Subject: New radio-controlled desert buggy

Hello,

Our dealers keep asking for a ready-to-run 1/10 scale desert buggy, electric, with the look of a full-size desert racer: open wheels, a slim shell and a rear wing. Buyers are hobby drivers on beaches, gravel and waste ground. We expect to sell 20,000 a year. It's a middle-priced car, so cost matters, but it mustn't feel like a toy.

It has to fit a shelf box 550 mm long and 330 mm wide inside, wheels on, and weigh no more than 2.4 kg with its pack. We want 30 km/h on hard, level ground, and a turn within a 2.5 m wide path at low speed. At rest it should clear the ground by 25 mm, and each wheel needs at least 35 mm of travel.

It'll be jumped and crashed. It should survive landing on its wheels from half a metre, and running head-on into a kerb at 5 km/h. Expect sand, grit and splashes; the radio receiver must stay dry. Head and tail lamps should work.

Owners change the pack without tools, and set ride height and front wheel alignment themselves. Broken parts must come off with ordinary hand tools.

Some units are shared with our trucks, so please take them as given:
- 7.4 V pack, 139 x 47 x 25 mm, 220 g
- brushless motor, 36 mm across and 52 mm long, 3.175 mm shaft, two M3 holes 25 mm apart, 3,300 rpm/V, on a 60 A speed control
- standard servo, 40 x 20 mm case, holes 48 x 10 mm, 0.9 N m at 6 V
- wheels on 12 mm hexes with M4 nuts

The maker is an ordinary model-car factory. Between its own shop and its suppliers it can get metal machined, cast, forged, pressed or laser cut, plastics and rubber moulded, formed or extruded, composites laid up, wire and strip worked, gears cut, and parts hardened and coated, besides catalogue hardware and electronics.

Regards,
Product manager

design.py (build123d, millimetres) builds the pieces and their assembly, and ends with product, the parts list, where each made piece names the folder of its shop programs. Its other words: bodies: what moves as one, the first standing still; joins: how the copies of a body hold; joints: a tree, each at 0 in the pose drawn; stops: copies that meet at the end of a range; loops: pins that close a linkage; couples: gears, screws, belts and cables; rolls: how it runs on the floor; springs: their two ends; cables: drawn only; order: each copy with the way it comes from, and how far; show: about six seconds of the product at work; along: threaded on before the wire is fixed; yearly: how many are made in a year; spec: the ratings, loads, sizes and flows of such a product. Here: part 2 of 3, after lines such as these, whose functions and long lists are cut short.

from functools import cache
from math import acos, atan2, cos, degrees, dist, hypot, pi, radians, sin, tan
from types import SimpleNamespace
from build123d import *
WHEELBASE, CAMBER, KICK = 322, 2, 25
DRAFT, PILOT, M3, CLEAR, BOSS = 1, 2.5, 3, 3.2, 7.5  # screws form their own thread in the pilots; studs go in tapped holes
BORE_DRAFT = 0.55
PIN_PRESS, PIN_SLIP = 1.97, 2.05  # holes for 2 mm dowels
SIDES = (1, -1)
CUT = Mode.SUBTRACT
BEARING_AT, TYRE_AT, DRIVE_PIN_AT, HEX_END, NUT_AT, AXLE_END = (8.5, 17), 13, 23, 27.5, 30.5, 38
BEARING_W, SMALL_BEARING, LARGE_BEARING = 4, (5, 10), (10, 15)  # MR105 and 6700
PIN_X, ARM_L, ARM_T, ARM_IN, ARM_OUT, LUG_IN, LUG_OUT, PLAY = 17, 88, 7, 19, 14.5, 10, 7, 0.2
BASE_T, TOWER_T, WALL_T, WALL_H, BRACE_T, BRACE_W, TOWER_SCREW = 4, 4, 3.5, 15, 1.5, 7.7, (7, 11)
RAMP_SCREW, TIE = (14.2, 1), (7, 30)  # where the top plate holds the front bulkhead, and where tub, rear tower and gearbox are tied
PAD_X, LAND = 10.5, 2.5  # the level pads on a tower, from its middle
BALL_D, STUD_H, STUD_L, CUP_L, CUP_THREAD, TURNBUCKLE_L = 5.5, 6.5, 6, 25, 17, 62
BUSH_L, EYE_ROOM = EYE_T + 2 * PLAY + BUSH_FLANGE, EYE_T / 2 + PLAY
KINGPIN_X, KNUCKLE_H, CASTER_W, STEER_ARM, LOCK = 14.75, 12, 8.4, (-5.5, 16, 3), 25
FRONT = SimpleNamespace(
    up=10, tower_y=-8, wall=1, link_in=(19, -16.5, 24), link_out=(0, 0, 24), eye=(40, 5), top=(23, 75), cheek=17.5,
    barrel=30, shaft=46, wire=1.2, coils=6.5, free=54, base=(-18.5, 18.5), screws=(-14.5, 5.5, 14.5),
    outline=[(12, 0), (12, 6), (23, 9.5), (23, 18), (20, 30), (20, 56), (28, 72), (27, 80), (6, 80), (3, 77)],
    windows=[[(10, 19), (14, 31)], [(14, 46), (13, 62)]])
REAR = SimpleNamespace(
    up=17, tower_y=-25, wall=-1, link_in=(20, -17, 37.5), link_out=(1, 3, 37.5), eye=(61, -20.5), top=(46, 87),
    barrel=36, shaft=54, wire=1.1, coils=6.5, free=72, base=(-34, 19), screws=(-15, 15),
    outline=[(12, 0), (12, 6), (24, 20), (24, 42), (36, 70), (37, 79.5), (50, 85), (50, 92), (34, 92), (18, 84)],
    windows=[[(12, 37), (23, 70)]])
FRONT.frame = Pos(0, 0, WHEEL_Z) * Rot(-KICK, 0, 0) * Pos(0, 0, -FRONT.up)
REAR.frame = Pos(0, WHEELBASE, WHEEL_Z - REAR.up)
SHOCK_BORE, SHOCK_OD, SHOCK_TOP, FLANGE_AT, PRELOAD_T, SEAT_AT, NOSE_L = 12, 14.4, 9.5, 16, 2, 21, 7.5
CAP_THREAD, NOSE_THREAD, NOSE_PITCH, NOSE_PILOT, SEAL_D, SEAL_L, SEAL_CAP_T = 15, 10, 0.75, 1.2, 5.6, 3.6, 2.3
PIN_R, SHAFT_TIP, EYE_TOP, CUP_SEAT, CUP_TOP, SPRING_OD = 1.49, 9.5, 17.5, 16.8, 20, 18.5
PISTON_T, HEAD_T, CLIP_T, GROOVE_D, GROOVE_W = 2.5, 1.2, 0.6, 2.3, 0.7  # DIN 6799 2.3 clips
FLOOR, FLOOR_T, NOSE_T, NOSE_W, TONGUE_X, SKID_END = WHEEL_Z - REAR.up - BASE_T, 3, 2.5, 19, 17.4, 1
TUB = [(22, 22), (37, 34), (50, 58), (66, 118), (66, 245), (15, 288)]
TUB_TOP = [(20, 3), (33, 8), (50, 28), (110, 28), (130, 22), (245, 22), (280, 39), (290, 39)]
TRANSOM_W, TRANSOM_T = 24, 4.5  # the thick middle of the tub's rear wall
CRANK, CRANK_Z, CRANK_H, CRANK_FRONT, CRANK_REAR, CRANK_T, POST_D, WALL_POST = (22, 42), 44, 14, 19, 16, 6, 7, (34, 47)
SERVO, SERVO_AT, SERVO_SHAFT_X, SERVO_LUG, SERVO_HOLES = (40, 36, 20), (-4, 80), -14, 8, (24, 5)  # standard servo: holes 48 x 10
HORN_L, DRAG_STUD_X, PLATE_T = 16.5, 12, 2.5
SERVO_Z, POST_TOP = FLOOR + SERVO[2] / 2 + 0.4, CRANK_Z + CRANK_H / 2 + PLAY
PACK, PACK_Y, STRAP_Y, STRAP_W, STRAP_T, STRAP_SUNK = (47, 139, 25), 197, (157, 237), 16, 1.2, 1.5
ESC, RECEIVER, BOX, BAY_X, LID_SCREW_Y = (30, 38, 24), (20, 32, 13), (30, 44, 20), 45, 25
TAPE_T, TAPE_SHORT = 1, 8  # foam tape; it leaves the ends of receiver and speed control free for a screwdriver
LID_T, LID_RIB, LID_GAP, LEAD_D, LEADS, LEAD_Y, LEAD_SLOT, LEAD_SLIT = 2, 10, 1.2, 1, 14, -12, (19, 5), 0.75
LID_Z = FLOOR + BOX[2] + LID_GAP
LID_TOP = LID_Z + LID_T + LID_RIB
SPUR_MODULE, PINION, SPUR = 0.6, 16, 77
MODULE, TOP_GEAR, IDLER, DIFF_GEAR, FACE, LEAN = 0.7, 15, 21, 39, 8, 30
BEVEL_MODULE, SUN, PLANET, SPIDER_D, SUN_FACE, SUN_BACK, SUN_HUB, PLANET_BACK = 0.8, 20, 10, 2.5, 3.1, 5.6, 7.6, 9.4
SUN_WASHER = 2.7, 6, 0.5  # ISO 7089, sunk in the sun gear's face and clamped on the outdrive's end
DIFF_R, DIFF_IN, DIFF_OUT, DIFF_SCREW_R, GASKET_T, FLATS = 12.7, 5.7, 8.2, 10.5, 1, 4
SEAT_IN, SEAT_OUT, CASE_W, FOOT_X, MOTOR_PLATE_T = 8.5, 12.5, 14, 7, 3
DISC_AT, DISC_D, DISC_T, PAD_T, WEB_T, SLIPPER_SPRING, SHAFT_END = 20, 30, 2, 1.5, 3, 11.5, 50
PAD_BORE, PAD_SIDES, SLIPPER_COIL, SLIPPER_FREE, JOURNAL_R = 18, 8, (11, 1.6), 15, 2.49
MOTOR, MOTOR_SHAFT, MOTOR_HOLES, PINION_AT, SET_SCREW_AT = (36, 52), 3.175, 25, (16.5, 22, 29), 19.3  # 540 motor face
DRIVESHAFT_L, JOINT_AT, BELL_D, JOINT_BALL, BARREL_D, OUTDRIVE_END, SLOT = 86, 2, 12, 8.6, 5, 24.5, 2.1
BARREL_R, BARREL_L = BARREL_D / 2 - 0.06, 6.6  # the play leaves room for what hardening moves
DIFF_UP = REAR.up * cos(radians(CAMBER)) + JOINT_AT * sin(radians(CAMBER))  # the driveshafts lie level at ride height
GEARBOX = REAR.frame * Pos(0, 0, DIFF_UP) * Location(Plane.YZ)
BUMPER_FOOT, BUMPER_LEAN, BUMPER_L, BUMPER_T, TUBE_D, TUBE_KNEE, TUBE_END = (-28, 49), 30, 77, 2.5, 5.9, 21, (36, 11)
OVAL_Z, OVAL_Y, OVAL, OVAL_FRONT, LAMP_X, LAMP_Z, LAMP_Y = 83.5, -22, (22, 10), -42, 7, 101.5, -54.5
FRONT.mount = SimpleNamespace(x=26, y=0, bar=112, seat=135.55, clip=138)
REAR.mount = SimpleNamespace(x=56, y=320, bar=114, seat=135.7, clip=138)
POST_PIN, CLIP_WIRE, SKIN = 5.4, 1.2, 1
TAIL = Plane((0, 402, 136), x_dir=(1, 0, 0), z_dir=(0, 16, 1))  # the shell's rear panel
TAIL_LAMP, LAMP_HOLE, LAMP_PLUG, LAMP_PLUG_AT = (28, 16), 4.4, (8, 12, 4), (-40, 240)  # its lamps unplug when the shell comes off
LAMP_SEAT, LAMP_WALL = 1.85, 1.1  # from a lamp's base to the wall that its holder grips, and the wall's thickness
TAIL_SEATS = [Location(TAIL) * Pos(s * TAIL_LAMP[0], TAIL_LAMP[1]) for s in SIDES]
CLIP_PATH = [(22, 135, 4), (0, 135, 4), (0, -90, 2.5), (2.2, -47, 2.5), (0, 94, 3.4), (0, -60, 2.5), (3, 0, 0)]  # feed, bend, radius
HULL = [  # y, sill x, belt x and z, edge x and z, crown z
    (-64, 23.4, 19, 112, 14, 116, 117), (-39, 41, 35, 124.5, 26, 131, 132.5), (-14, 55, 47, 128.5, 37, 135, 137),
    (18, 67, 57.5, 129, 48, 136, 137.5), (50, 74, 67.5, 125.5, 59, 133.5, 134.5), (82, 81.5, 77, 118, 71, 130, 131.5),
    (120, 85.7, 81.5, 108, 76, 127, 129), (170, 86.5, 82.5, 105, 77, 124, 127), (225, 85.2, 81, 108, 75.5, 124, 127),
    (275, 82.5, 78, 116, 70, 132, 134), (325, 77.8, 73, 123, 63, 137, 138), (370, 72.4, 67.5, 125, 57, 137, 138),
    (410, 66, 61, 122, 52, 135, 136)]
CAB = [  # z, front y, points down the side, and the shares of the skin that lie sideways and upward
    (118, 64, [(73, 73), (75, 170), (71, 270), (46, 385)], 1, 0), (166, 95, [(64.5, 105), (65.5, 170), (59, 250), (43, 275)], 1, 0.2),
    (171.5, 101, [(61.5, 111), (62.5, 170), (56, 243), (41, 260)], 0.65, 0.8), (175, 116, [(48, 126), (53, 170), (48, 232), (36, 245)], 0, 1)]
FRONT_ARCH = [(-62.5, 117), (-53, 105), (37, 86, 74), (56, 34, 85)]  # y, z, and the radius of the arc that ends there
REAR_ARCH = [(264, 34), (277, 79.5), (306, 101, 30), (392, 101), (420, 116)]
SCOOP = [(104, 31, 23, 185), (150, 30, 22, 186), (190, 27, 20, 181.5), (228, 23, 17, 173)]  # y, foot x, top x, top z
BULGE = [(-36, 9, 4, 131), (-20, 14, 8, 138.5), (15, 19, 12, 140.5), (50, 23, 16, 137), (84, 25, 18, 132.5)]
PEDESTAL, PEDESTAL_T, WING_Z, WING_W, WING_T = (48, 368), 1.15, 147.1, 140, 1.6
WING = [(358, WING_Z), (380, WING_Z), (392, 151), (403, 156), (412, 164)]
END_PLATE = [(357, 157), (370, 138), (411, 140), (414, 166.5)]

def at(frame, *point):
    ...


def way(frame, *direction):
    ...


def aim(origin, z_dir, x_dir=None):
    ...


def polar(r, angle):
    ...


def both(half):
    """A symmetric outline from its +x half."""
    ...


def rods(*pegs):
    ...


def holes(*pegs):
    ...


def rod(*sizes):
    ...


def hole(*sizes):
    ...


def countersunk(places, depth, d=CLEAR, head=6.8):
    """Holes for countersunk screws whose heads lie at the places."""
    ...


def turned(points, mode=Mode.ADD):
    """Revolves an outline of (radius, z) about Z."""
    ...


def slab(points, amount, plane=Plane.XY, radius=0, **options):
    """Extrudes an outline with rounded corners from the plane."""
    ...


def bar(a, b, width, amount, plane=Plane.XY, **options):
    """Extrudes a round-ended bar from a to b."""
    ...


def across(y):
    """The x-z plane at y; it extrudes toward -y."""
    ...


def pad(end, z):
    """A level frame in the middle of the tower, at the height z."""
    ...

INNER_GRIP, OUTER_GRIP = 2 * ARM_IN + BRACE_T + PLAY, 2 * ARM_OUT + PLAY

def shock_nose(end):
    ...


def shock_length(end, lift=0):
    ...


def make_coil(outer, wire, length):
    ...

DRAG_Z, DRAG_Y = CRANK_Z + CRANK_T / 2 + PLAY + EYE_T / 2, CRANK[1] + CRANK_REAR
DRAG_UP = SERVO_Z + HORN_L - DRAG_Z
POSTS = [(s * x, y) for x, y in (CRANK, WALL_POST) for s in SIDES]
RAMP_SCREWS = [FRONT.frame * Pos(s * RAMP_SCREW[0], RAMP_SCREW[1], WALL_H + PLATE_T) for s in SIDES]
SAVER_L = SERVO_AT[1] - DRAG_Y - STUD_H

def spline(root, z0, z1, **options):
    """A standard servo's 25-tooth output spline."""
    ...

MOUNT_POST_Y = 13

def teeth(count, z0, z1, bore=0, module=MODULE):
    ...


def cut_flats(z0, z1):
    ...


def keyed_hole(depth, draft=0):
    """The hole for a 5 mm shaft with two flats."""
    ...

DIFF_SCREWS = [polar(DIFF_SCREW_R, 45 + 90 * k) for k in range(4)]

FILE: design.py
OUTDRIVE = SimpleNamespace(end=SUN_FACE + SUN_WASHER[2], cup=SEAT_OUT + 0.15, floor=16.5, slot=17, d=11, bore=6.6, tap=6.5)

def make_outdrive():
    o = OUTDRIVE
    with BuildPart() as part:
        turned([(0, o.end), (JOURNAL_R, o.end), (JOURNAL_R, o.cup), (o.d / 2, o.cup), (o.d / 2, OUTDRIVE_END), (o.bore / 2, OUTDRIVE_END), (o.bore / 2, o.floor), (0, o.floor)])
        cut_flats(o.end, SUN_HUB)
        with Locations((0, 0, OUTDRIVE_END)):
            Box(2 * o.d, SLOT, 2 * (OUTDRIVE_END - o.slot), mode=CUT)
        holes(((0, 0, o.end), (0, 0, o.end + o.tap), 2.5), ((0, 0, o.end), (0, 0, o.end + o.tap + 1.5), 2.05))
    return part.part


SHANK_D, FORK_DEPTH, INNER_BALL, BALL_ENDS = 3.2, 3, 6.4, (2.5, 3.2)


def ball_end(d, flat):
    """(radius, height over its centre) of a ball's flat end, its equator, and both ends of the 45 degree cone that blends it into the shank."""
    r, blend = d / 2, polar(d / 2, -45)
    return [((r * r - flat * flat) ** 0.5, flat), (r, 0), (blend.X, blend.Y), (SHANK_D / 2, blend.Y - blend.X + SHANK_D / 2)]


PINNED_END, FORKED_END = [(r, -DRIVESHAFT_L - z) for r, z in ball_end(INNER_BALL, BALL_ENDS[0])], ball_end(JOINT_BALL, BALL_ENDS[1])


def make_driveshaft():
    """The forked ball lies at the origin, the pinned ball down the z axis."""
    with BuildPart() as shaft:
        with BuildSketch(Plane.XZ):
            with BuildLine():
                ThreePointArc(*FORKED_END[:3])
                Polyline(*FORKED_END[2:], *PINNED_END[:1:-1])
                ThreePointArc(*PINNED_END[:3])
                Polyline(PINNED_END[0], (0, PINNED_END[0][1]), (0, FORKED_END[0][1]), FORKED_END[0])
            make_face()
        revolve(axis=Axis.Z)
        with Locations((0, 0, 5 - FORK_DEPTH)):
            Box(10, SLOT + 0.4, 10, mode=CUT)
        holes(((0, -5, 0), (0, 5, 0), BARREL_D), ((-4, 0, -DRIVESHAFT_L), (4, 0, -DRIVESHAFT_L), PIN_PRESS))
    return shaft.part


def make_joint_barrel():
    with BuildPart() as barrel:
        Cylinder(BARREL_R, BARREL_L)
        hole((-3, 0, 0), (3, 0, 0), 2.1)
    return barrel.part


def make_idler_gear():
    half = BEARING_W + 0.5
    with BuildPart() as gear:
        turned([(4.2, -0.5), (4.2, 0.5), (5, 0.5), (5, half), (6.4, half), (6.4, -half), (5, -half), (5, -0.5)])
        teeth(IDLER, -FACE / 2, FACE / 2, 12)
    return gear.part


SPUR_AT = DISC_AT + DISC_T + PAD_T
SPRING_AT = SPUR_AT + WEB_T + PAD_T + DISC_T
TOP_SHAFT = [(2.2, SEAT_OUT), (JOURNAL_R, SEAT_OUT - 0.3), (JOURNAL_R, SEAT_IN - 0.1), (3.4, SEAT_IN - 0.1), (3.4, FACE / 2 + 0.5)]
THREAD_AT = 38


def make_top_shaft():
    with BuildPart() as shaft:
        turned([(0, SEAT_OUT), *TOP_SHAFT, (3.4, -SEAT_IN), (JOURNAL_R, -SEAT_IN), (JOURNAL_R, -THREAD_AT), (2, -THREAD_AT), (2, 0.4 - SHAFT_END), (1.6, -SHAFT_END), (0, -SHAFT_END)])
        cut_flats(-THREAD_AT, -SEAT_OUT)
        teeth(TOP_GEAR, -FACE / 2 - 0.5, FACE / 2 + 0.5)
    return shaft.part


def make_slipper_hub():
    """Its friction face lies at z = 0."""
    top = DISC_AT + DISC_T - SEAT_OUT
    with BuildPart() as hub:
        turned([(0, 0), (DISC_D / 2, 0), (DISC_D / 2 - 0.1, DISC_T), (3.85, DISC_T), (3.7, top - 0.3), (3.45, top), (0, top)])
        keyed_hole(top, BORE_DRAFT)
    return hub.part


def make_slipper_pad():
    """Keyed into the spur, so that it slips only on the metal hub."""
    with BuildPart() as part:
        with BuildSketch():
            RegularPolygon(DISC_D / 2, PAD_SIDES, major_radius=False)
            Circle(PAD_BORE / 2, mode=CUT)
        extrude(amount=PAD_T)
    return part.part


def make_slipper_spring():
    return make_coil(*SLIPPER_COIL, SLIPPER_SPRING)


def make_spur_gear():
    half = [(2.55, WEB_T / 2), (14, WEB_T / 2), (14, 2.5), (17.7, 2.5), (17.7, WEB_T / 2), (20, WEB_T / 2)]
    with BuildPart() as gear:
        turned([*half, *[(r, -z) for r, z in half[::-1]]])
        with BuildSketch(Plane.XY.offset(WEB_T / 2), Plane.XY.offset(-WEB_T / 2 - PAD_T)):  # seats that key the pads
            RegularPolygon(DISC_D / 2 + 0.1, PAD_SIDES, major_radius=False)
        extrude(amount=PAD_T, mode=CUT)
        teeth(SPUR, -2.5, 2.5, 39, SPUR_MODULE)
    return gear.part


def make_pinion():
    a, b, c = PINION_AT
    with BuildPart() as gear:
        turned([(MOTOR_SHAFT / 2, -a), (4, -a), (4, -b), (MOTOR_SHAFT / 2, -b)])
        hole((0, 0, -SET_SCREW_AT), (5, 0, -SET_SCREW_AT), M3)
        teeth(PINION, -c, -b, MOTOR_SHAFT, SPUR_MODULE)
    return gear.part


def train(u, v):
    """A point v up the line of gears, and u toward the motor."""
    return polar(v, 90 - LEAN) + polar(u, -LEAN)


IDLER_V = MODULE * (DIFF_GEAR + IDLER) / 2
TOP_V, MOTOR_U = IDLER_V + MODULE * (IDLER + TOP_GEAR) / 2, SPUR_MODULE * (SPUR + PINION) / 2
IDLER_AT, TOP_AT, MOTOR_AT = train(0, IDLER_V), train(0, TOP_V), train(MOTOR_U, TOP_V)
CASE_SCREWS = [train(-12.3, 22), train(-5, 43.7), train(12.3, 16)]
MOTOR_SCREWS = [train(MOTOR_U, TOP_V + s * MOTOR_HOLES / 2) for s in SIDES]
COVER_SCREWS = [train(-8, TOP_V + 28.6), train(MOTOR_U + 22, TOP_V)]
GEAR_ROOMS = [(Vector(), 15), (IDLER_AT, 8.7), (TOP_AT, 6.7)]


def make_gear_case(s):
    up = lambda p, z: Vector(p) + (0, 0, s * z)
    seats = ((Vector(), LARGE_BEARING[1]), (TOP_AT, SMALL_BEARING[1]))
    tower, tie = REAR.tower_y + TOWER_T / 2, TIE[1] - DIFF_UP
    with BuildPart() as case:
        slab([(tower, tie - 3.2), (-12, tie - 3.2), (-3, tie + 3.2), (tower, tie + 3.2)], s * (TIE[0] + 3.5), taper=0.6)
        for y in REAR.screws:
            slab([(y - 3.5, -DIFF_UP), (y + 3.5, -DIFF_UP), (y + 3.5, -7.5), (y * 0.85, -4), (y - 3.5, -7.5)], s * (FOOT_X + 3.5), taper=0.6)
        rods(*[(p, up(p, SEAT_IN + 2.5), 2 * r + 3.9, DRAFT) for p, r in GEAR_ROOMS], *[(p, up(p, CASE_W - (s > 0)), 7, DRAFT) for p in CASE_SCREWS],
             *[(up(p, SEAT_IN + 2), up(p, CASE_W), d + 4.4, DRAFT) for p, d in seats])
        holes(*[(p, up(p, SEAT_IN), 2 * r, DRAFT) for p, r in GEAR_ROOMS])
        rod(up(IDLER_AT, SEAT_IN + 1), up(IDLER_AT, BEARING_W + 0.6), 7, DRAFT)
        holes(*[(p, up(p, SEAT_OUT), d) for p, d in seats], *[(p, up(p, SEAT_OUT + 0.4 if s > 0 and p == TOP_AT else CASE_W), d - 2) for p, d in seats],
              (IDLER_AT, up(IDLER_AT, 9.1), 5), *[(up(p, CASE_W), p, CLEAR + 0.25, BORE_DRAFT) for p in CASE_SCREWS],
              *[(up((y, -DIFF_UP), FOOT_X), up((y, 8.5 - DIFF_UP), FOOT_X), PILOT) for y in REAR.screws], (up((tower, tie), TIE[0]), up((tower + 11, tie), TIE[0]), PILOT))
    return case.part


def guard_outline(grow):
    """The outline round spur and pinion."""
    a, b = 24.6 + grow, 17 + grow
    turn = degrees(acos((a - b) / MOTOR_U))
    p = [[centre + polar(r, angle - LEAN) for angle in (turn, far, -turn)] for centre, r, far in ((TOP_AT, a, 180), (MOTOR_AT, b, 0))]
    with BuildSketch() as outline:
        with BuildLine():
            for arc in p:
                ThreePointArc(*arc)
            for k in (0, 2):
                Line(p[0][k], p[1][k])
        make_face()
    return outline.sketch


def guard_flange():
    with BuildSketch() as flange:
        add(guard_outline(1.7))
        with Locations(*COVER_SCREWS):
            Circle(5.5)
    return flange.sketch


PLATE_SLOTS = [(MOTOR_AT, 13.2), *[(p, 3.3) for p in MOTOR_SCREWS]]  # the motor slides to set the mesh
PLATE_HOLE, MESH_SLIDE = 9, 3


def make_motor_plate():
    with BuildPart() as plate:
        with BuildSketch():
            add(guard_flange())
            for p, width in PLATE_SLOTS:
                with Locations(p):
                    SlotCenterToCenter(MESH_SLIDE, width, -LEAN, mode=CUT)
            with Locations(TOP_AT):
                Circle(PLATE_HOLE / 2, mode=CUT)
            with Locations(*CASE_SCREWS, *COVER_SCREWS):
                Circle(M3 / 2, mode=CUT)
        extrude(amount=MOTOR_PLATE_T)
    return plate.part


def make_gear_cover():
    with BuildPart() as cover:
        extrude(guard_flange(), -2.5)
        extrude(guard_outline(1.6), -16.5, taper=DRAFT)
        rod(TOP_AT + (0, 0, -16), TOP_AT + (0, 0, -23), 16.4, DRAFT)
        extrude(guard_outline(0), -15, taper=DRAFT, mode=CUT)
        hole(TOP_AT + (0, 0, -14), TOP_AT + (0, 0, -23), 13.2, DRAFT)
        with Locations(*COVER_SCREWS):
            Hole(CLEAR / 2)
    return cover.part


# Tub
UNDER = Rot(180, 0, 0)
SERVO_MOUNTS = [Pos(SERVO_AT[0] + s * SERVO_HOLES[0], SERVO_AT[1] + SERVO_LUG + 2.5, FLOOR) for s in SIDES]
NOSE_SCREWS = [FRONT.frame * Pos(s * FOOT_X, y, -BASE_T - NOSE_T) * UNDER for y in FRONT.screws for s in SIDES]
GUARD, GUARD_T = REAR.frame * Pos(0, REAR.screws[1], -BASE_T - FLOOR_T), 2.5
GUARD_SIDE = [(-16, 0), (14, 0), (32, 5), (46, 18), (52, 38), (54.4, 37.3), (48.2, 16.7), (33.3, 2.8), (14.3, -GUARD_T), (-5, -GUARD_T), (-16, -0.8)]
TAIL_SCREWS = [REAR.frame * Pos(s * FOOT_X, REAR.screws[0], -BASE_T - FLOOR_T) * UNDER for s in SIDES]
GUARD_SCREWS = [Pos(s * FOOT_X, 0, -GUARD_T) * UNDER for s in SIDES]
SERVO_SCREWS = [place * Pos(0, MOUNT_POST_Y, -FLOOR_T) * UNDER for place in SERVO_MOUNTS]
LID_SCREWS = [(-BAY_X, PACK_Y + s * LID_SCREW_Y) for s in SIDES]

TIE_SCREWS = [REAR.frame * Pos(s * TIE[0], TUB[-1][1] - WHEELBASE - TRANSOM_T + (BASE_T + TIE[1]) * tan(radians(BORE_DRAFT)), TIE[1]) * Rot(90, 0, 0) for s in SIDES]


def nose_line(y, z):
    p = at(FRONT.frame, 0, y, z)
    return p.Y, p.Z


def kink(point, level):
    """Where a line that runs down from the point, along the kicked-up nose, reaches the level."""
    return point[0] + (point[1] - level) / tan(radians(KICK)), level


def make_chassis():
    deck, step, tail, high = Plane.XY.offset(FLOOR), CRANK_Z - CRANK_H / 2, TUB[-1][1], TUB_TOP[-1][1] + 1
    tip = [nose_line(SKID_END, -BASE_T), nose_line(SKID_END, -BASE_T - NOSE_T)]
    bend = [kink(tip[0], FLOOR), kink(tip[1], FLOOR - FLOOR_T)]
    with BuildPart() as tub:
        with BuildSketch(deck) as plan:
            Polygon(*both(TUB), align=None)
            fillet(plan.vertices(), 6)
        extrude(amount=high, taper=DRAFT)
        extrude(offset(plan.sketch, -3, mode=Mode.PRIVATE), high, dir=(0, 0, 1), taper=-DRAFT, mode=CUT)
        slab(both([(TRANSOM_W / 2, tail - TRANSOM_T), (TRANSOM_W / 2, tail - 1)]), high, deck, taper=BORE_DRAFT)
        for s in SIDES:  # ribs tie the outer posts to the walls
            for x, y in ((WALL_POST[0], 34), (40.2, 43.5)):
                bar((s * WALL_POST[0], WALL_POST[1]), (s * x, y), 2.4, POST_TOP - FLOOR - 0.5, deck, taper=BORE_DRAFT)
        slab([(0, FLOOR - 1), *[(y, FLOOR + h) for y, h in TUB_TOP], (300, FLOOR - 1)], 80, Plane.YZ, both=True, mode=Mode.INTERSECT)
        slab(both([(TONGUE_X, bend[1][0] + 2), *[(x + 1, y) for x, y in TUB], (13, 294), (13, WHEELBASE + 21)]), -FLOOR_T, deck)
        slab([tip[0], bend[0], (20, FLOOR), (20, FLOOR - FLOOR_T), bend[1], tip[1]], TONGUE_X, Plane.YZ, both=True)
        with BuildSketch(deck), Locations((0, PACK_Y)):  # battery bay
            with GridLocations(0, PACK[1] + 2.6, 1, 2):
                Rectangle(38, 2.2)
            with GridLocations(PACK[0] + 2.6, 0, 2, 1):
                Rectangle(2.2, 56)
        extrude(amount=10, taper=DRAFT)
        with BuildSketch(deck), Locations((-BAY_X, PACK_Y)):  # receiver box
            RectangleRounded(BOX[0], BOX[1], 4)
        extrude(amount=BOX[2], taper=DRAFT)
        rods(*[((x, y, FLOOR), (x, y, step), 10, DRAFT) for x, y in POSTS[:2]], *[((x, y, step), (x, y, POST_TOP), POST_D, 0.6) for x, y in POSTS[:2]],
             *[((x, y, FLOOR), (x, y, POST_TOP), 8.4, DRAFT) for x, y in POSTS[2:]],
             *[((x, y, FLOOR), (x, y, FLOOR + BOX[2]), BOSS, DRAFT) for x, y in LID_SCREWS])
        with BuildSketch(deck), Locations((-BAY_X, PACK_Y)):
            RectangleRounded(BOX[0] - 4.6, BOX[1] - 4.6, 2)
        extrude(amount=BOX[2], taper=-DRAFT, mode=CUT)
        with Locations(*[(s * (PACK[0] + STRAP_T) / 2, y, FLOOR) for y in STRAP_Y for s in SIDES]):
            Box(STRAP_T + 1, STRAP_W + 1, 3 * FLOOR_T, mode=CUT)
        with Locations(*[(0, y, FLOOR - FLOOR_T) for y in STRAP_Y]):  # channels keep the straps off the ground
            Box(PACK[0], STRAP_W + 1, 2 * STRAP_SUNK, mode=CUT)
        holes(*[((x, y, POST_TOP), (x, y, FLOOR + 7), PILOT + 0.1, BORE_DRAFT) for x, y in POSTS], *[((x, y, FLOOR - FLOOR_T), (x, y, FLOOR + 5), 3.6, DRAFT) for x, y in POSTS],
              *[((x, y, FLOOR + BOX[2]), (x, y, FLOOR + BOX[2] - 9), PILOT + 0.1, BORE_DRAFT) for x, y in LID_SCREWS],
              *[((x, y, FLOOR - FLOOR_T), (x, y, FLOOR + BOX[2] - 11), 3.6, DRAFT) for x, y in LID_SCREWS],
              *[(at(GUARD, s * FOOT_X, 0, 0), at(GUARD, s * FOOT_X, 0, FLOOR_T), CLEAR) for s in SIDES], *[(at(p, 0, 0, 0.2), at(p, 0, 0, -TRANSOM_T), CLEAR) for p in TIE_SCREWS])
        countersunk(NOSE_SCREWS[2:] + TAIL_SCREWS + SERVO_SCREWS, FLOOR_T)
    return tub.part


def make_motor_guard():
    """A skid with a ramp ahead, which curls up behind the motor; its origin lies under the tub, between its screws."""
    with BuildPart() as guard:
        slab(GUARD_SIDE, 13, Plane.YZ, both=True, taper=BORE_DRAFT)
        countersunk(GUARD_SCREWS, GUARD_T)
    return guard.part


def make_receiver_lid():
    """Ribs over the box's walls keep it flat on the gasket; water runs off between them at the corners."""
    u, v, top = BOX[0] / 2 - 1.2, BOX[1] / 2 - 1.2, LID_T + LID_RIB
    with BuildPart() as lid:
        with BuildSketch():
            RectangleRounded(BOX[0], BOX[1], 4)
            SlotCenterToCenter(2 * LID_SCREW_Y, BOSS, 90)
            with Locations((0, LEAD_Y)):
                SlotOverall(*LEAD_SLOT, mode=CUT)
        extrude(amount=LID_T)
        for s in SIDES:
            y = s * LID_SCREW_Y
            for a, b in (((s * u, 2 - v), (s * u, v - 2)), ((3.5 - u, s * v), (u - 3.5, s * v))):
                bar(a, b, LID_T, LID_RIB, Plane.XY.offset(LID_T), taper=DRAFT)
            rod((0, y, LID_T), (0, y, top), BOSS, DRAFT)
            rod((0, y, 0), (0, y, -LID_GAP), 5.6)  # collars limit the gasket's squeeze
            hole((0, y, top), (0, y, -LID_GAP), CLEAR + 0.25, BORE_DRAFT)
    return lid.part


def make_lid_gasket():
    """A sheet that the lid squeezes on the box; its grommet fills the lid's slot, and its slit closes round the leads."""
    with BuildPart() as gasket:
        with BuildSketch():
            RectangleRounded(BOX[0], BOX[1], 4)
        extrude(amount=-1.25 * LID_GAP)
        with BuildSketch(), Locations((0, LEAD_Y)):
            SlotOverall(*LEAD_SLOT)
        extrude(amount=LID_T)
        with BuildSketch(), Locations((0, LEAD_Y)):
            SlotOverall(LEADS * LEAD_D, LEAD_SLIT)
        extrude(amount=LID_T, both=True, mode=CUT)
    return gasket.part


# Bumper
PLATE = Pos(0, *BUMPER_FOOT) * Rot(90 + BUMPER_LEAN, 0, 0)


def on_plate(x, z):
    """The point in the middle of the bumper's plate at the height z."""
    return at(PLATE, x, (z - BUMPER_FOOT[1]) / cos(radians(BUMPER_LEAN)), 0)


def make_bumper():
    top, ends = at(PLATE, 0, BUMPER_L, 0), both([(TUBE_KNEE, 0), TUBE_END][::-1])
    screws, lamps = [on_plate(s * PAD_X, OVAL_Z) for s in SIDES], [on_plate(s * LAMP_X, LAMP_Z) for s in SIDES]
    level = lambda p, y0, y1: ((p.X, y0, p.Z), (p.X, y1, p.Z))
    with BuildPart() as bumper:
        rods(*[(*level(p, p.Y - 3, OVAL_FRONT), 9, DRAFT) for p in screws], *[(*level(p, p.Y - 3, LAMP_Y), 8, DRAFT) for p in lamps])
        split(bisect_by=Plane(PLATE), keep=Keep.BOTTOM)
        slab(both([(NOSE_W - 3, -8), (TUBE_KNEE - 3, BUMPER_L)]), BUMPER_T / 2, Plane(PLATE), both=True)
        rods(*[(at(PLATE, s * (NOSE_W - 2.6), -8, 0), at(PLATE, s * (TUBE_KNEE - 2.6), BUMPER_L, 0), 5) for s in SIDES])
        split(bisect_by=Plane(FRONT.frame).offset(-BASE_T - NOSE_T))
        slab(both([(NOSE_W - 0.6, -23), (TONGUE_X, SKID_END - 0.3)]), NOSE_T, Plane(FRONT.frame).offset(-BASE_T - NOSE_T))
        with BuildLine(Plane.XY.offset(top.Z)) as path:
            FilletPolyline(*[(x, top.Y + y) for x, y in ends], radius=8)
        with BuildSketch(Plane(path.line @ 0, z_dir=path.line % 0)):
            Circle(TUBE_D / 2)
        sweep(path=path.line)
        with Locations(path.line @ 0, path.line @ 1):
            Sphere(TUBE_D / 2 - 0.01)
        with BuildSketch(Plane(on_plate(0, LAMP_Z), z_dir=(0, -1, 0), x_dir=(1, 0, 0)).offset(-3)):  # lamp recess
            Trapezoid(27, 7, 65, rotation=180)
        add(extrude(amount=9, mode=Mode.PRIVATE).split(Plane(PLATE).offset(BUMPER_T / 2 - 0.6)), mode=CUT)
        holes(*[(*level(p, p.Y - 6, y), d) for p in screws for y, d in ((OVAL_FRONT, CLEAR), (OVAL_FRONT - 3, 5.9))],
              *[(*level(p, p.Y - 6, y), d) for p in lamps for y, d in ((LAMP_Y, LAMP_HOLE), (LAMP_Y - LAMP_WALL, LAMP_HOLE + 1.1))], (*level(on_plate(0, LAMP_Z), LAMP_Y - 9, LAMP_Y + 2), 4.2))
        countersunk(NOSE_SCREWS[:2], NOSE_T)
    return bumper.part


def make_bumper_brace():
    rear = pad(FRONT, OVAL_Z).position.Y - LAND
    with BuildPart() as brace:
        for s in SIDES:
            for y, toward in ((OVAL_FRONT, 1), (rear, -1)):
                rod((s * PAD_X, y, 0), (s * PAD_X, y + toward * 9, 0), 7)
                rod((s * PAD_X, y + toward * 8, 0), (s * PAD_X, OVAL_Y, 0), 4)
                hole((s * PAD_X, y, 0), (s * PAD_X, y + toward * 7.8, 0), PILOT)
        with BuildSketch(), Locations((0, OVAL_Y)):
            Ellipse(*OVAL)
        extrude(amount=3, both=True)
        with BuildSketch(), Locations((0, OVAL_Y)):
            Ellipse(OVAL[0] - 2.2, OVAL[1] - 2.2)
        extrude(amount=4, both=True, mode=CUT)
    return brace.part


# Shell
def make_body_mount(end):
    """Its posts stand in the plane y = 0, and its feet reach along +y to the tower."""
    m = end.mount
    reach = abs(pad(end, m.bar).position.Y - m.y) - LAND
    with BuildPart() as mount:
        bar((-m.x, m.bar), (m.x, m.bar), 9, 2, across(0), both=True)
        for s in SIDES:
            x = s * m.x
            bar((x, m.bar), (x, m.seat - 4), 6, 1.9, across(0), both=True)
            with Locations((x, 0, 0)):
                add(make_post(m))
            hole((x, -4, m.clip), (x, 4, m.clip), CLIP_WIRE + 0.3)
            rod((s * PAD_X, 0, m.bar), (s * PAD_X, reach, m.bar), BOSS, DRAFT)
            hole((s * PAD_X, reach, m.bar), (s * PAD_X, reach - 9, m.bar), PILOT + 0.1, BORE_DRAFT)
            hole((s * PAD_X, -2, m.bar), (s * PAD_X, reach - 10.5, m.bar), 3.6, DRAFT)
    return mount.part


def make_post(m):
    with BuildPart() as post:
        turned([(0, m.seat - 4), (2.2, m.seat - 4), (2.4, m.seat - 1.5), (4.5, m.seat - 1.3), (4.5, m.seat - 0.2), (POST_PIN / 2, m.seat), (POST_PIN / 2, m.clip + 2.5), (0, m.clip + 2.5)])
        with Locations((0, 0, m.clip + 2.5)):
            Sphere(POST_PIN / 2)
    return post.part


CLIP_TIP = 9


def make_body_clip():
    p, heading = Vector(0, CLIP_TIP), -90
    with BuildPart() as clip:
        with BuildLine() as path:
            for feed, bend, radius in CLIP_PATH:
                if feed:
                    p = PolarLine(p, feed, heading) @ 1
                if bend:
                    p, heading = JernArc(p, polar(1, heading), radius, bend) @ 1, heading + bend
        with BuildSketch(across(CLIP_TIP)):
            Circle(CLIP_WIRE / 2)
        sweep(path=path.line)
    return clip.part


def rounded(points, blends):
    """A closed wire through points; each corner is blended over the given length."""
    points, edges = [Vector(p) for p in points], []
    ends = [[p + (points[(k + s) % len(points)] - p).normalized() * r for s in (-1, 1)] for k, (p, r) in enumerate(zip(points, blends))]
    for k, (p, (a, b)) in enumerate(zip(points, ends)):
        edges += [*([Edge.make_bezier(a, p, b)] if blends[k] else []), Edge.make_line(b, ends[(k + 1) % len(points)][0])]
    return Wire(edges)


def section(y, side, blends, crown):
    """A crowned section across the car, from the points up its left side."""
    x, z = side[-1]
    return rounded([(u, y, v) for u, v in both([*side, (0, crown + 0.3 * (crown - z))])], [*blends, 0.7 * (x - blends[-1]), *blends[::-1]])


@cache
def body_form(i):
    """The shell's outside, drawn in by i."""
    hull = [section(y, [(sill - 1.05 * i, 20 - i), (bx - 1.1 * i, bz - 0.5 * i), (ex - 0.8 * i, ez - 1.05 * i)], [0, 2.5, 2.6 - 0.9 * i], crown - 1.1 * i) for y, sill, bx, bz, ex, ez, crown in HULL]
    cab = [rounded([(u, v, z - 1.08 * i * rise) for u, v in both([(0, front + 1.25 * i * lean), *[(x - dx * i * lean, y + dy * i * lean) for (x, y), dx, dy in zip(side, (0.95, 1.12, 1.12, 0.7), (1.1, 0, 0, -2.5))]])],
                   [36, 8, 30, 6, 6, 6, 6, 30, 8]) for z, front, side, lean, rise in CAB]
    with BuildPart() as scoop:
        add(Solid.make_loft([section(y, [(foot + 3 - 0.9 * i, 168 - i), (top - 0.6 * i, z - 0.6 - 1.08 * i)], [0, 3.4 - 0.9 * i], z - 1.08 * i) for y, foot, top, z in SCOOP]))
        for point, inward in (((0, 107, 175), (0, 5, -3)), ((0, 112, 183.5), (0, 3, -5))):  # mouth and brow
            split(bisect_by=Plane(point, z_dir=inward).offset(1.05 * i))
    with BuildPart() as pedestal:
        rod((0, 0, 132 - i), (0, 0, WING_Z - PEDESTAL_T * i), 18 - 1.9 * i, 9)
        fillet(pedestal.edges().sort_by(Axis.Z)[-1], 3 - 1.2 * i)
    with BuildPart() as form:
        add([Solid.make_loft(hull[:2], True), Solid.make_loft(hull[1:])], clean=False)
        for point, inward in ((TAIL.origin, -TAIL.z_dir), ((0, 402, 133), (0, -1, -1)), *[((s * 54, 402, 124), (-s * 8, -8, -1.5)) for s in SIDES]):  # tail
            split(bisect_by=Plane(point, z_dir=inward).offset(1.1 * i))
        add([Solid.make_loft(cab[:2], True), Solid.make_loft(cab[1:]), scoop.part, Solid.make_loft([section(y, [(foot + 6 - 1.5 * i, 126 - i), (top - 0.4 * i, z - 0.6 - 1.08 * i)], [0, 2], z - 1.08 * i) for y, foot, top, z in BULGE]),
             *[Pos(s * PEDESTAL[0], PEDESTAL[1]) * pedestal.part for s in SIDES]])
    return form.part


def body_outline():
    """The trim line, seen from the side."""
    with BuildSketch(Plane.YZ) as outline:
        with BuildLine():
            line = FRONT_ARCH + REAR_ARCH
            for a, (y, z, *radius) in zip(line, line[1:]):
                RadiusArc(a[:2], (y, z), *radius) if radius else Line(a[:2], (y, z))
            Polyline(line[-1], (line[-1][0], 200), (line[0][0], 200), line[0])
        make_face()
    return outline.sketch


def body_holes():
    return [*[(s * e.mount.x, e.mount.y, POST_PIN + 0.5) for e in (FRONT, REAR) for s in SIDES], *[(s * PEDESTAL[0], PEDESTAL[1], CLEAR) for s in SIDES]]


def make_body():
    with BuildPart() as body:
        add(body_form(0))
        add(body_form(SKIN), mode=CUT)
        extrude(body_outline(), 100, both=True, mode=Mode.INTERSECT)
        holes(*[((x, y, 128), (x, y, 150), d) for x, y, d in body_holes()], *[(p.position, at(p, 0, 0, -2 * SKIN), LAMP_HOLE) for p in TAIL_SEATS])
    return body.part


def over_deck():
    """The room above the wing's deck; its sides give the end plates their draft."""
    x, top = WING_W / 2 - 2.15, [(y - 0.3 * k, z + WING_T) for k, (y, z) in enumerate(WING)]
    with BuildPart() as room:
        slab([(340, top[0][1]), *top[1:], WING[-1], (430, WING[-1][1]), (430, 187), (340, 187)], x + 1, Plane.YZ, both=True)
        slab(both([(x, WING_Z), (x + 0.5, 187)]), 90, across(430), mode=Mode.INTERSECT)
    return room.part


def make_wing():
    x, low, high, lean = WING_W / 2, END_PLATE[1][1], END_PLATE[3][1], 0.35
    deck = [*WING, *[(y - 0.3 * k, z + WING_T) for k, (y, z) in enumerate(WING)][::-1]]
    with BuildPart() as wing:
        slab([(x - 2.4, high), (x - 2.4 + lean, low), (x - lean, low), (x, high)], 70, across(420))
        slab(deck, x - 1.5, Plane.YZ)
        slab(END_PLATE, x, Plane.YZ, 1, mode=Mode.INTERSECT)
        slab(deck, x - 2.3, Plane.YZ)
        add(over_deck(), mode=CUT)
        hole((*PEDESTAL, WING_Z), (*PEDESTAL, WING_Z + WING_T), CLEAR)
        mirror(about=Plane.YZ)
    return wing.part


# Bought parts
@cache
def make_screw(head, length, d=3):
    r = d / 2
    crown = {"button": [(0.95 * d, 0), (0.95 * d, 0.1 * d), (0.75 * d, 0.38 * d), (0.42 * d, 0.55 * d)], "cap": [(0.915 * d, 0), (0.915 * d, 0.9 * d), (0.83 * d, d)],
             "countersunk": [(3.35 if d == 3 else 1.9, 0)], "set": []}[head]
    neck = r - crown[0][0] if head == "countersunk" else 0
    top = crown[-1][1] if crown else 0
    with BuildPart() as screw:
        turned([(0, -length), (r - 0.35, -length), (r, 0.35 - length), (r, neck), *crown, (0, top)])
        with BuildSketch(Plane.XY.offset(top)):
            RegularPolygon({"cap": 0.415, "set": 0.25}.get(head, 1 / 3) * d, 6, major_radius=False)
        extrude(amount=-0.38 * d, mode=CUT)
    return screw.part


def make_lock_nut(d):
    flat, body, height = {3: (5.5, 2.4, 4), 4: (7, 3.2, 5)}[d]
    with BuildPart() as nut:
        with BuildSketch():
            RegularPolygon(flat / 2, 6, major_radius=False)
        extrude(amount=body)
        turned([(0, body), (flat * 0.47, body), (flat * 0.47, height - 0.5), (flat * 0.4, height), (0, height)])
        Hole(d / 2)
    return nut.part


def make_ring(bore, outside, height):
    return make_coil(outside, (outside - bore) / 2, height)


def make_bearing(size, inner):
    r, edge, play = size[0] / 2 + 1, size[not inner] / 2, 0.03 * (not inner)
    with BuildPart() as ring:
        turned([(edge, 0), (r + play, 0), (r + play, 1.2 - play), (r + 0.7 + play, 1.2 - play), (r + 0.7 + play, 2.8 + play), (r + play, 2.8 + play), (r + play, BEARING_W), (edge, BEARING_W)])
    return ring.part


def make_dowel(d, length):
    with BuildPart() as pin:
        rod((0, 0, 0), (0, 0, length), d)
        chamfer(pin.edges().filter_by(GeomType.CIRCLE), d / 10)
    return pin.part


def make_e_clip():
    with BuildPart() as clip:
        add(make_ring(GROOVE_D, 6, CLIP_T))
        slab([(0, -0.97), (1, -0.97), (3.2, -1.6), (3.2, 1.6), (1, 0.97), (0, 0.97)], CLIP_T, mode=CUT)
    return clip.part


def make_o_ring(bore, cord):
    with BuildPart() as ring:
        Torus((bore + cord) / 2, cord / 2)
    return ring.part


def make_lamp():
    with BuildPart() as lamp:
        turned([(0, 0), (1.9, 0), (1.9, 1), (1.5, 1), (1.5, 3.8), (1.1, 4.9), (0, 5.3)])
        with Locations((0, 0, -2)):
            Box(3, 0.5, 4)
    return lamp.part


def make_lamp_holder():
    """It snaps into a wall from behind and grips the lamp, whose origin it shares."""
    r, back, front = LAMP_HOLE / 2, LAMP_SEAT - 0.05, LAMP_SEAT + LAMP_WALL + 0.05
    with BuildPart() as holder:
        turned([(1.45, 1), (r + 0.6, 1), (r + 0.6, back), (r - 0.05, back), (r - 0.05, front), (r + 0.4, front), (r - 0.1, front + 0.8), (1.45, front + 0.8)])
    return holder.part


RESISTOR_L = 10.5

def make_resistor():
    with BuildPart() as resistor:
        rods(((0, 0, 0), (0, 0, -RESISTOR_L), 0.6), ((0, 0, -2.8), (0, 0, -9.1), 2.4))
    return resistor.part


def make_unit(size, fins=0):
    with BuildPart() as unit:
        Box(*size, align=(Align.CENTER, Align.CENTER, Align.MIN))
        fillet(unit.edges().filter_by(Axis.Z), 2)
        if fins:
            with Locations((0, 0, size[2])), GridLocations(size[0] / (fins + 1), 0, fins, 1):
                Box(2, size[1], 14, mode=CUT)
    return unit.part

def make_strap():
    floor = FLOOR_T - STRAP_SUNK
    with BuildPart() as strap:
        with BuildSketch(across(0)), Locations((0, (PACK[2] - floor) / 2)):
            RectangleRounded(PACK[0] + 2 * STRAP_T, PACK[2] + floor + 2 * STRAP_T, STRAP_T)
            Rectangle(PACK[0], PACK[2] + floor, mode=CUT)
        extrude(amount=STRAP_W / 2, both=True)
    return strap.part


def make_servo():
    """Its face lies at z = 0, with the output shaft at the origin."""
    middle = SERVO_AT[0] - SERVO_SHAFT_X
    with BuildPart() as servo:
        with Locations((middle, 0, -SERVO[1] / 2)):
            Box(SERVO[0], SERVO[2], SERVO[1])
        with Locations((middle, 0, -SERVO_LUG - 1.25)):
            Box(55, SERVO[2] - 1, 2.5)
            with GridLocations(2 * SERVO_HOLES[0], 2 * SERVO_HOLES[1], 2, 2):
                Cylinder(1.7, 2.5, mode=CUT)
        hole((0, 0, 0), (0, 0, -8), 6)
    return servo.part


def make_servo_shaft():
    with BuildPart() as shaft:
        rod((0, 0, -8), (0, 0, 1), 5.9)
        spline(2.75, 1, 5)
        hole((0, 0, 5), (0, 0, -3), M3)
    return shaft.part


def make_motor():
    with BuildPart() as motor:
        turned([(1.62, -2), (6.5, -2), (6.5, 0), (MOTOR[0] / 2, 0), (MOTOR[0] / 2, MOTOR[1] - 1), (MOTOR[0] / 2 - 1, MOTOR[1]), (0, MOTOR[1]), (0, 45), (1.62, 45)])
        for s in SIDES:
            hole((0, s * MOTOR_HOLES / 2, 0), (0, s * MOTOR_HOLES / 2, 6), M3)
    return motor.part


def make_motor_shaft():
    with BuildPart() as shaft:
        rod((0, 0, -15), (0, 0, 45), MOTOR_SHAFT - 0.01)
        with Locations((2.2, 0, -9)):
            Box(2, 4, 12, mode=CUT)
    return shaft.part


# Places. Corners count front left, front right, rear left, rear right.
def along(frames, z, *turn):
    return [frame * Pos(0, 0, z) * Rot(*turn) for frame in frames]


def mesh(phase, count, mate, angle):
    """How far a mate that lies at the angle is turned, for its teeth to mesh."""
    return angle + 180 + (180 + (angle - phase) * count) / mate


def cup_on(stud, other):
    line, up = (other.position - stud.position).normalized(), way(stud, 0, 0, 1)
    return aim(stud.position, up - line * up.dot(line), line)


CORNERS = [(end, s) for end in (FRONT, REAR) for s in SIDES]
AHEAD, ASTERN = Rot(90, 0, 0), Rot(-90, 0, 0)
ARMS = [end.frame * Pos(s * PIN_X, 0, 0) * Rot(0, 90 - 90 * s, 0) for end, s in CORNERS]
HUBS = [end.frame * Rot(0, 0, 90 - 90 * s) * Pos(PIN_X + ARM_L, 0, 0) * Rot(0, -CAMBER, 0) for end, s in CORNERS]
AXLES = [hub * Pos(0, 0, end.up) * Rot(0, 90, 90) for hub, (end, _) in zip(HUBS, CORNERS)]
KINGPINS = [hub * Pos(KINGPIN_X, 0, FRONT.up) for hub in HUBS[:2]]
INNER_PINS = [end.frame * Pos(s * PIN_X, 0, 0) * Rot(90 * end.wall, 0, 0) * Pos(0, 0, ARM_IN + BRACE_T + PLAY / 2) for end, s in CORNERS]
OUTER_PINS = [arm * Pos(ARM_L, 0, 0) * Rot(90 * end.wall, 0, 0) * Pos(0, 0, ARM_OUT) for arm, (end, _) in zip(ARMS, CORNERS)]
SHOCKS = [end.frame * Pos(s * end.top[0], end.eye[1], end.top[1]) * Rot(0, s * degrees(atan2(end.top[0] - PIN_X - end.eye[0], end.top[1])), 0) for end, s in CORNERS]
EYES = [top * Pos(0, 0, -shock_length(end)) for top, (end, _) in zip(SHOCKS, CORNERS)]
NOSES = [top * Pos(0, 0, -shock_nose(end)) for top, (end, _) in zip(SHOCKS, CORNERS)]
PISTONS = [low * Pos(0, 0, SHAFT_TIP + end.shaft - HEAD_T) for low, (end, _) in zip(EYES, CORNERS)]
CRANKS = [Pos(s * CRANK[0], CRANK[1], CRANK_Z) for s in SIDES]
HORN, DRAG = Pos(SERVO_SHAFT_X, SERVO_AT[1], SERVO_Z) * AHEAD, Pos(0, DRAG_Y, DRAG_Z)
LINKS = [*[(end.frame * Pos(s * end.link_in[0], *end.link_in[1:]), hub * Pos(end.link_out[0], s * end.link_out[1], end.link_out[2])) for hub, (end, s) in zip(HUBS, CORNERS)],
         *[(crank * Pos(0, -CRANK_FRONT, CRANK_T / 2 + STUD_H), pin * Pos(STEER_ARM[0], s * STEER_ARM[1], STEER_ARM[2] + STUD_H)) for crank, pin, s in zip(CRANKS, KINGPINS, SIDES)]]
STUDS = [*[stud for link in LINKS for stud in link], HORN * Pos(0, HORN_L, SAVER_L + STUD_H), DRAG * Pos(DRAG_STUD_X, 0, DRAG_UP) * AHEAD]
BUSHES = [*along([p * ASTERN for p in SHOCKS + EYES[:2]] + [p * AHEAD for p in EYES[2:]], BUSH_L - EYE_ROOM), *along([pin * flip for pin in KINGPINS for flip in (Rot(), UNDER)], KNUCKLE_H + BUSH_L),
          *[crank * Pos(0, CRANK_REAR, CRANK_T / 2 + BUSH_L) for crank in CRANKS]]
IDLER_TURN = mesh(0, DIFF_GEAR, IDLER, 90 - LEAN)
TOP_TURN = mesh(IDLER_TURN, IDLER, TOP_GEAR, 90 - LEAN)
IDLE, TOP = GEARBOX * Pos(IDLER_AT) * Rot(0, 0, IDLER_TURN), GEARBOX * Pos(TOP_AT) * Rot(0, 0, TOP_TURN)
CAN = GEARBOX * Pos(MOTOR_AT) * Pos(0, 0, -CASE_W) * Rot(0, 0, -LEAN)
ROTOR = GEARBOX * Pos(MOTOR_AT) * Rot(0, 0, mesh(TOP_TURN, SPUR, PINION, -LEAN))
SUNS = [GEARBOX, GEARBOX * UNDER]
JOINTS = along(AXLES[2:], JOINT_AT)
SHAFTS = [aim(joint.position, joint.position - at(sun, 0, 0, abs(joint.position.X) - DRIVESHAFT_L), way(joint, 1, 0, 0)) for joint, sun in zip(JOINTS, SUNS)]
SMALL = [*[axle * Pos(0, 0, z) for axle in AXLES for z in BEARING_AT], *along([IDLE, IDLE * UNDER], 0.5), *along([TOP, TOP * UNDER], SEAT_IN)]
PADS = [pad(end, z) * Pos(s * PAD_X, 0, 0) * Rot(-90 * end.wall, 0, 0) for end, z in ((FRONT, FRONT.mount.bar), (REAR, REAR.mount.bar), (FRONT, OVAL_Z)) for s in SIDES]
WING_SCREWS = [Pos(s * PEDESTAL[0], PEDESTAL[1], WING_Z) for s in SIDES]
LAMPS = [*[Pos(s * LAMP_X, LAMP_Y + LAMP_SEAT, LAMP_Z) * AHEAD for s in SIDES], *along(TAIL_SEATS, -LAMP_WALL - LAMP_SEAT)]
RESISTORS = [lamp * Pos(1.1, 0.55, -1.5) for lamp in LAMPS]  # on the anode's leg
cross_pins = lambda frames, length: along([frame * Rot(0, 90, 0) for frame in frames], -length / 2)

PLACES = {
    "Chassis": [Pos()], "Body": [Pos()], "Wing": [Pos()], "Bumper": [Pos()], "Bumper brace": [Pos(0, 0, OVAL_Z)],
    "Front bulkhead": [FRONT.frame], "Front tower": [FRONT.frame], "Rear bulkhead": [REAR.frame], "Rear tower": [REAR.frame],
    "Front body mount": [Pos(0, FRONT.mount.y, 0)], "Rear body mount": [Pos(0, REAR.mount.y, 0) * Rot(0, 0, 180)],
    "Body clip": [Pos(s * end.mount.x, end.mount.y, end.mount.clip) * (Rot(0, 180, 0) if end is FRONT else Rot(180, 90 - 90 * s, 0)) for end, s in CORNERS],
    "Front arm": ARMS[:2], "Rear arm": ARMS[2:], "Caster block": HUBS[:2], "Rear hub": HUBS[2:], "Steering block": [KINGPINS[0], KINGPINS[1] * UNDER],
    "Inner hinge pin": INNER_PINS, "Outer hinge pin": OUTER_PINS,
    "Pin brace": along([end.frame * Rot(90 * end.wall, 0, 0) for end in (FRONT, REAR)], ARM_IN + PLAY / 2),
    "E clip": [p * Pos(0, 0, -grip - CLIP_T - 0.025) for pins, grip in ((INNER_PINS, INNER_GRIP), (OUTER_PINS, OUTER_GRIP), (PISTONS, PISTON_T)) for p in pins],
    "Pivot bush": BUSHES, "Ball stud": STUDS, "Ball cup": [cup_on(a, b) for a, b in LINKS], "Left ball cup": [cup_on(b, a) for a, b in LINKS],
    "Turnbuckle": [cup_on(a, b) * Pos((b.position - a.position).length / 2, 0, 0) * Rot(0, 90, 0) for a, b in LINKS],
    "Front axle": AXLES[:2], "Rear axle": AXLES[2:], "Bearing spacer": along(AXLES, BEARING_AT[0] + BEARING_W), "Wheel hex": AXLES, "Drive pin": cross_pins(along(AXLES, DRIVE_PIN_AT), 10),
    "Wheel": along(AXLES, TYRE_AT), "Tyre": along(AXLES, TYRE_AT), "Tyre insert": along(AXLES, TYRE_AT),
    "Lock nut": [*along(AXLES, NUT_AT), *along([TOP * UNDER], SPRING_AT + SLIPPER_SPRING + 1)],
    "Bearing inner ring": SMALL, "Bearing outer ring": SMALL, "Diff bearing inner ring": along(SUNS, SEAT_IN), "Diff bearing outer ring": along(SUNS, SEAT_IN),
    "Front shock body": SHOCKS[:2], "Rear shock body": SHOCKS[2:], "Shock cap": SHOCKS, "Spring collar": SHOCKS, "Cap seal": along(SHOCKS, 0.95 - FLANGE_AT),
    "Preload clip": [top * Pos(0, 0, -FLANGE_AT - 1 - PRELOAD_T) * Rot(0, 0, 90 - 90 * s) for top, (_, s) in zip(SHOCKS, CORNERS)],
    "Seal cap": along(NOSES, -SEAL_CAP_T), "Shaft seal": [nose * Pos(0, 0, SEAL_L * f) for nose in NOSES for f in (0.25, 0.75)],
    "Front shock shaft": PISTONS[:2], "Rear shock shaft": PISTONS[2:], "Piston": PISTONS, "Shock eye": EYES, "Spring cup": EYES,
    "Front spring": along(EYES[:2], CUP_SEAT), "Rear spring": along(EYES[2:], CUP_SEAT),
    "Bellcrank": CRANKS, "Drag link": [DRAG], "Servo link": [STUDS[12]], "Top plate": [Pos()],
    "Servo": [HORN], "Servo shaft": [HORN], "Saver hub": [HORN], "Saver arm": [HORN], "Saver spring": [HORN], "Middle saver spring": [HORN], "Outer saver spring": [HORN], "Servo mount": SERVO_MOUNTS,
    "Left gear case": [GEARBOX], "Right gear case": [GEARBOX], "Diff case": [GEARBOX], "Diff cover": [GEARBOX], "Diff gasket": [GEARBOX], "Spider": [GEARBOX],
    "Sun gear": SUNS, "Sun washer": along(SUNS, SUN_FACE), "Outdrive": SUNS, "Outdrive seal": along(SUNS, SUN_HUB + 1), "Planet gear": [GEARBOX * Rot(0, 0, 90 * k) * Rot(0, 90, 180 / PLANET) for k in range(4)],
    "Idler gear": [IDLE], "Idler pin": along([IDLE], -9), "Top shaft": [TOP], "Spur gear": along([TOP], -SPUR_AT - WEB_T / 2),
    "Slipper hub": [TOP * Pos(0, 0, -DISC_AT - DISC_T), TOP * UNDER * Pos(0, 0, SPRING_AT - DISC_T)],
    "Slipper pad": [TOP * Pos(0, 0, -z) for z in (SPUR_AT, SPUR_AT + WEB_T + PAD_T)],
    "Slipper spring": along([TOP * UNDER], SPRING_AT), "Slipper washer": along([TOP * UNDER], SPRING_AT + SLIPPER_SPRING),
    "Motor": [CAN], "Motor shaft": along([ROTOR], -CASE_W), "Pinion": [ROTOR], "Set screw": [ROTOR * Pos(4.2, 0, -SET_SCREW_AT) * Rot(0, 90, 0)],
    "Motor plate": along([GEARBOX], -CASE_W - MOTOR_PLATE_T), "Gear cover": along([GEARBOX], -CASE_W - MOTOR_PLATE_T),
    "Driveshaft": SHAFTS, "Joint barrel": [joint * AHEAD for joint in SHAFTS], "Joint pin": cross_pins(JOINTS, 12), "Shaft pin": cross_pins(along(SHAFTS, -DRIVESHAFT_L), 10),
    "Battery": [Pos(0, PACK_Y, FLOOR)], "Battery strap": [Pos(0, y, FLOOR) for y in STRAP_Y], "Speed control": [Pos(BAY_X, PACK_Y, FLOOR + TAPE_T)],
    "Control tape": [Pos(BAY_X, PACK_Y, FLOOR)], "Receiver tape": [Pos(-BAY_X, PACK_Y, FLOOR)], "Plug tape": [Pos(*LAMP_PLUG_AT, FLOOR)],
    "Receiver": [Pos(-BAY_X, PACK_Y, FLOOR + TAPE_T)], "Receiver lid": [Pos(-BAY_X, PACK_Y, LID_Z)], "Lid gasket": [Pos(-BAY_X, PACK_Y, LID_Z)],
    "Lamp holder": LAMPS, "Head lamp": LAMPS[:2], "Tail lamp": LAMPS[2:], "Head resistor": RESISTORS[:2], "Tail resistor": RESISTORS[2:], "Lamp plug": [Pos(*LAMP_PLUG_AT, FLOOR + TAPE_T)],
    "Motor guard": [GUARD], "Guard screw": [GUARD * p for p in GUARD_SCREWS],
    "Nose screw": NOSE_SCREWS, "Tail screw": TAIL_SCREWS, "Tie screw": TIE_SCREWS, "Mount screw": SERVO_SCREWS, "Shock screw": BUSHES[:4], "Pivot screw": BUSHES[8:],
    "Front eye screw": [p * Pos(0, FRONT.cheek - FRONT.eye[1], 0) * ASTERN for p in EYES[:2]], "Rear eye screw": BUSHES[6:8],
    "Tower screw": [end.frame * Pos(s * TOWER_SCREW[0], end.tower_y + end.wall * (TOWER_T / 2 + WALL_T), TOWER_SCREW[1]) * Rot(-90 * end.wall, 0, 0) for end, s in CORNERS],
    "Pad screw": along(PADS, LAND), "Bumper screw": [Pos(s * PAD_X, OVAL_FRONT - 3, OVAL_Z) * AHEAD for s in SIDES],
    "Plate screw": [Pos(x, y, POST_TOP + PLATE_T) for x, y in POSTS] + RAMP_SCREWS, "Lid screw": [Pos(x, y, LID_TOP) for x, y in LID_SCREWS],
    "Servo screw": [p * Pos(0, -2.5, SERVO_Z - FLOOR + s * SERVO_HOLES[1]) * AHEAD for p in SERVO_MOUNTS for s in SIDES],
    "Horn washer": along([HORN], SAVER_L + 0.1), "Horn screw": along([HORN], SAVER_L + 0.9),
    "Sun screw": along([sun * UNDER for sun in SUNS], -SUN_FACE), "Diff screw": along([GEARBOX * Pos(p) for p in DIFF_SCREWS], DIFF_OUT),
    "Case screw": along([GEARBOX * Pos(p) for p in CASE_SCREWS], CASE_W - 1),
    "Motor screw": along([GEARBOX * Pos(p) * UNDER for p in MOTOR_SCREWS], CASE_W + MOTOR_PLATE_T),
    "Cover screw": along([GEARBOX * Pos(p) * UNDER for p in COVER_SCREWS], CASE_W + MOTOR_PLATE_T + 2.5),
    "Wing screw": along(WING_SCREWS, WING_T), "Pedestal nut": along([p * UNDER for p in WING_SCREWS], PEDESTAL_T)}
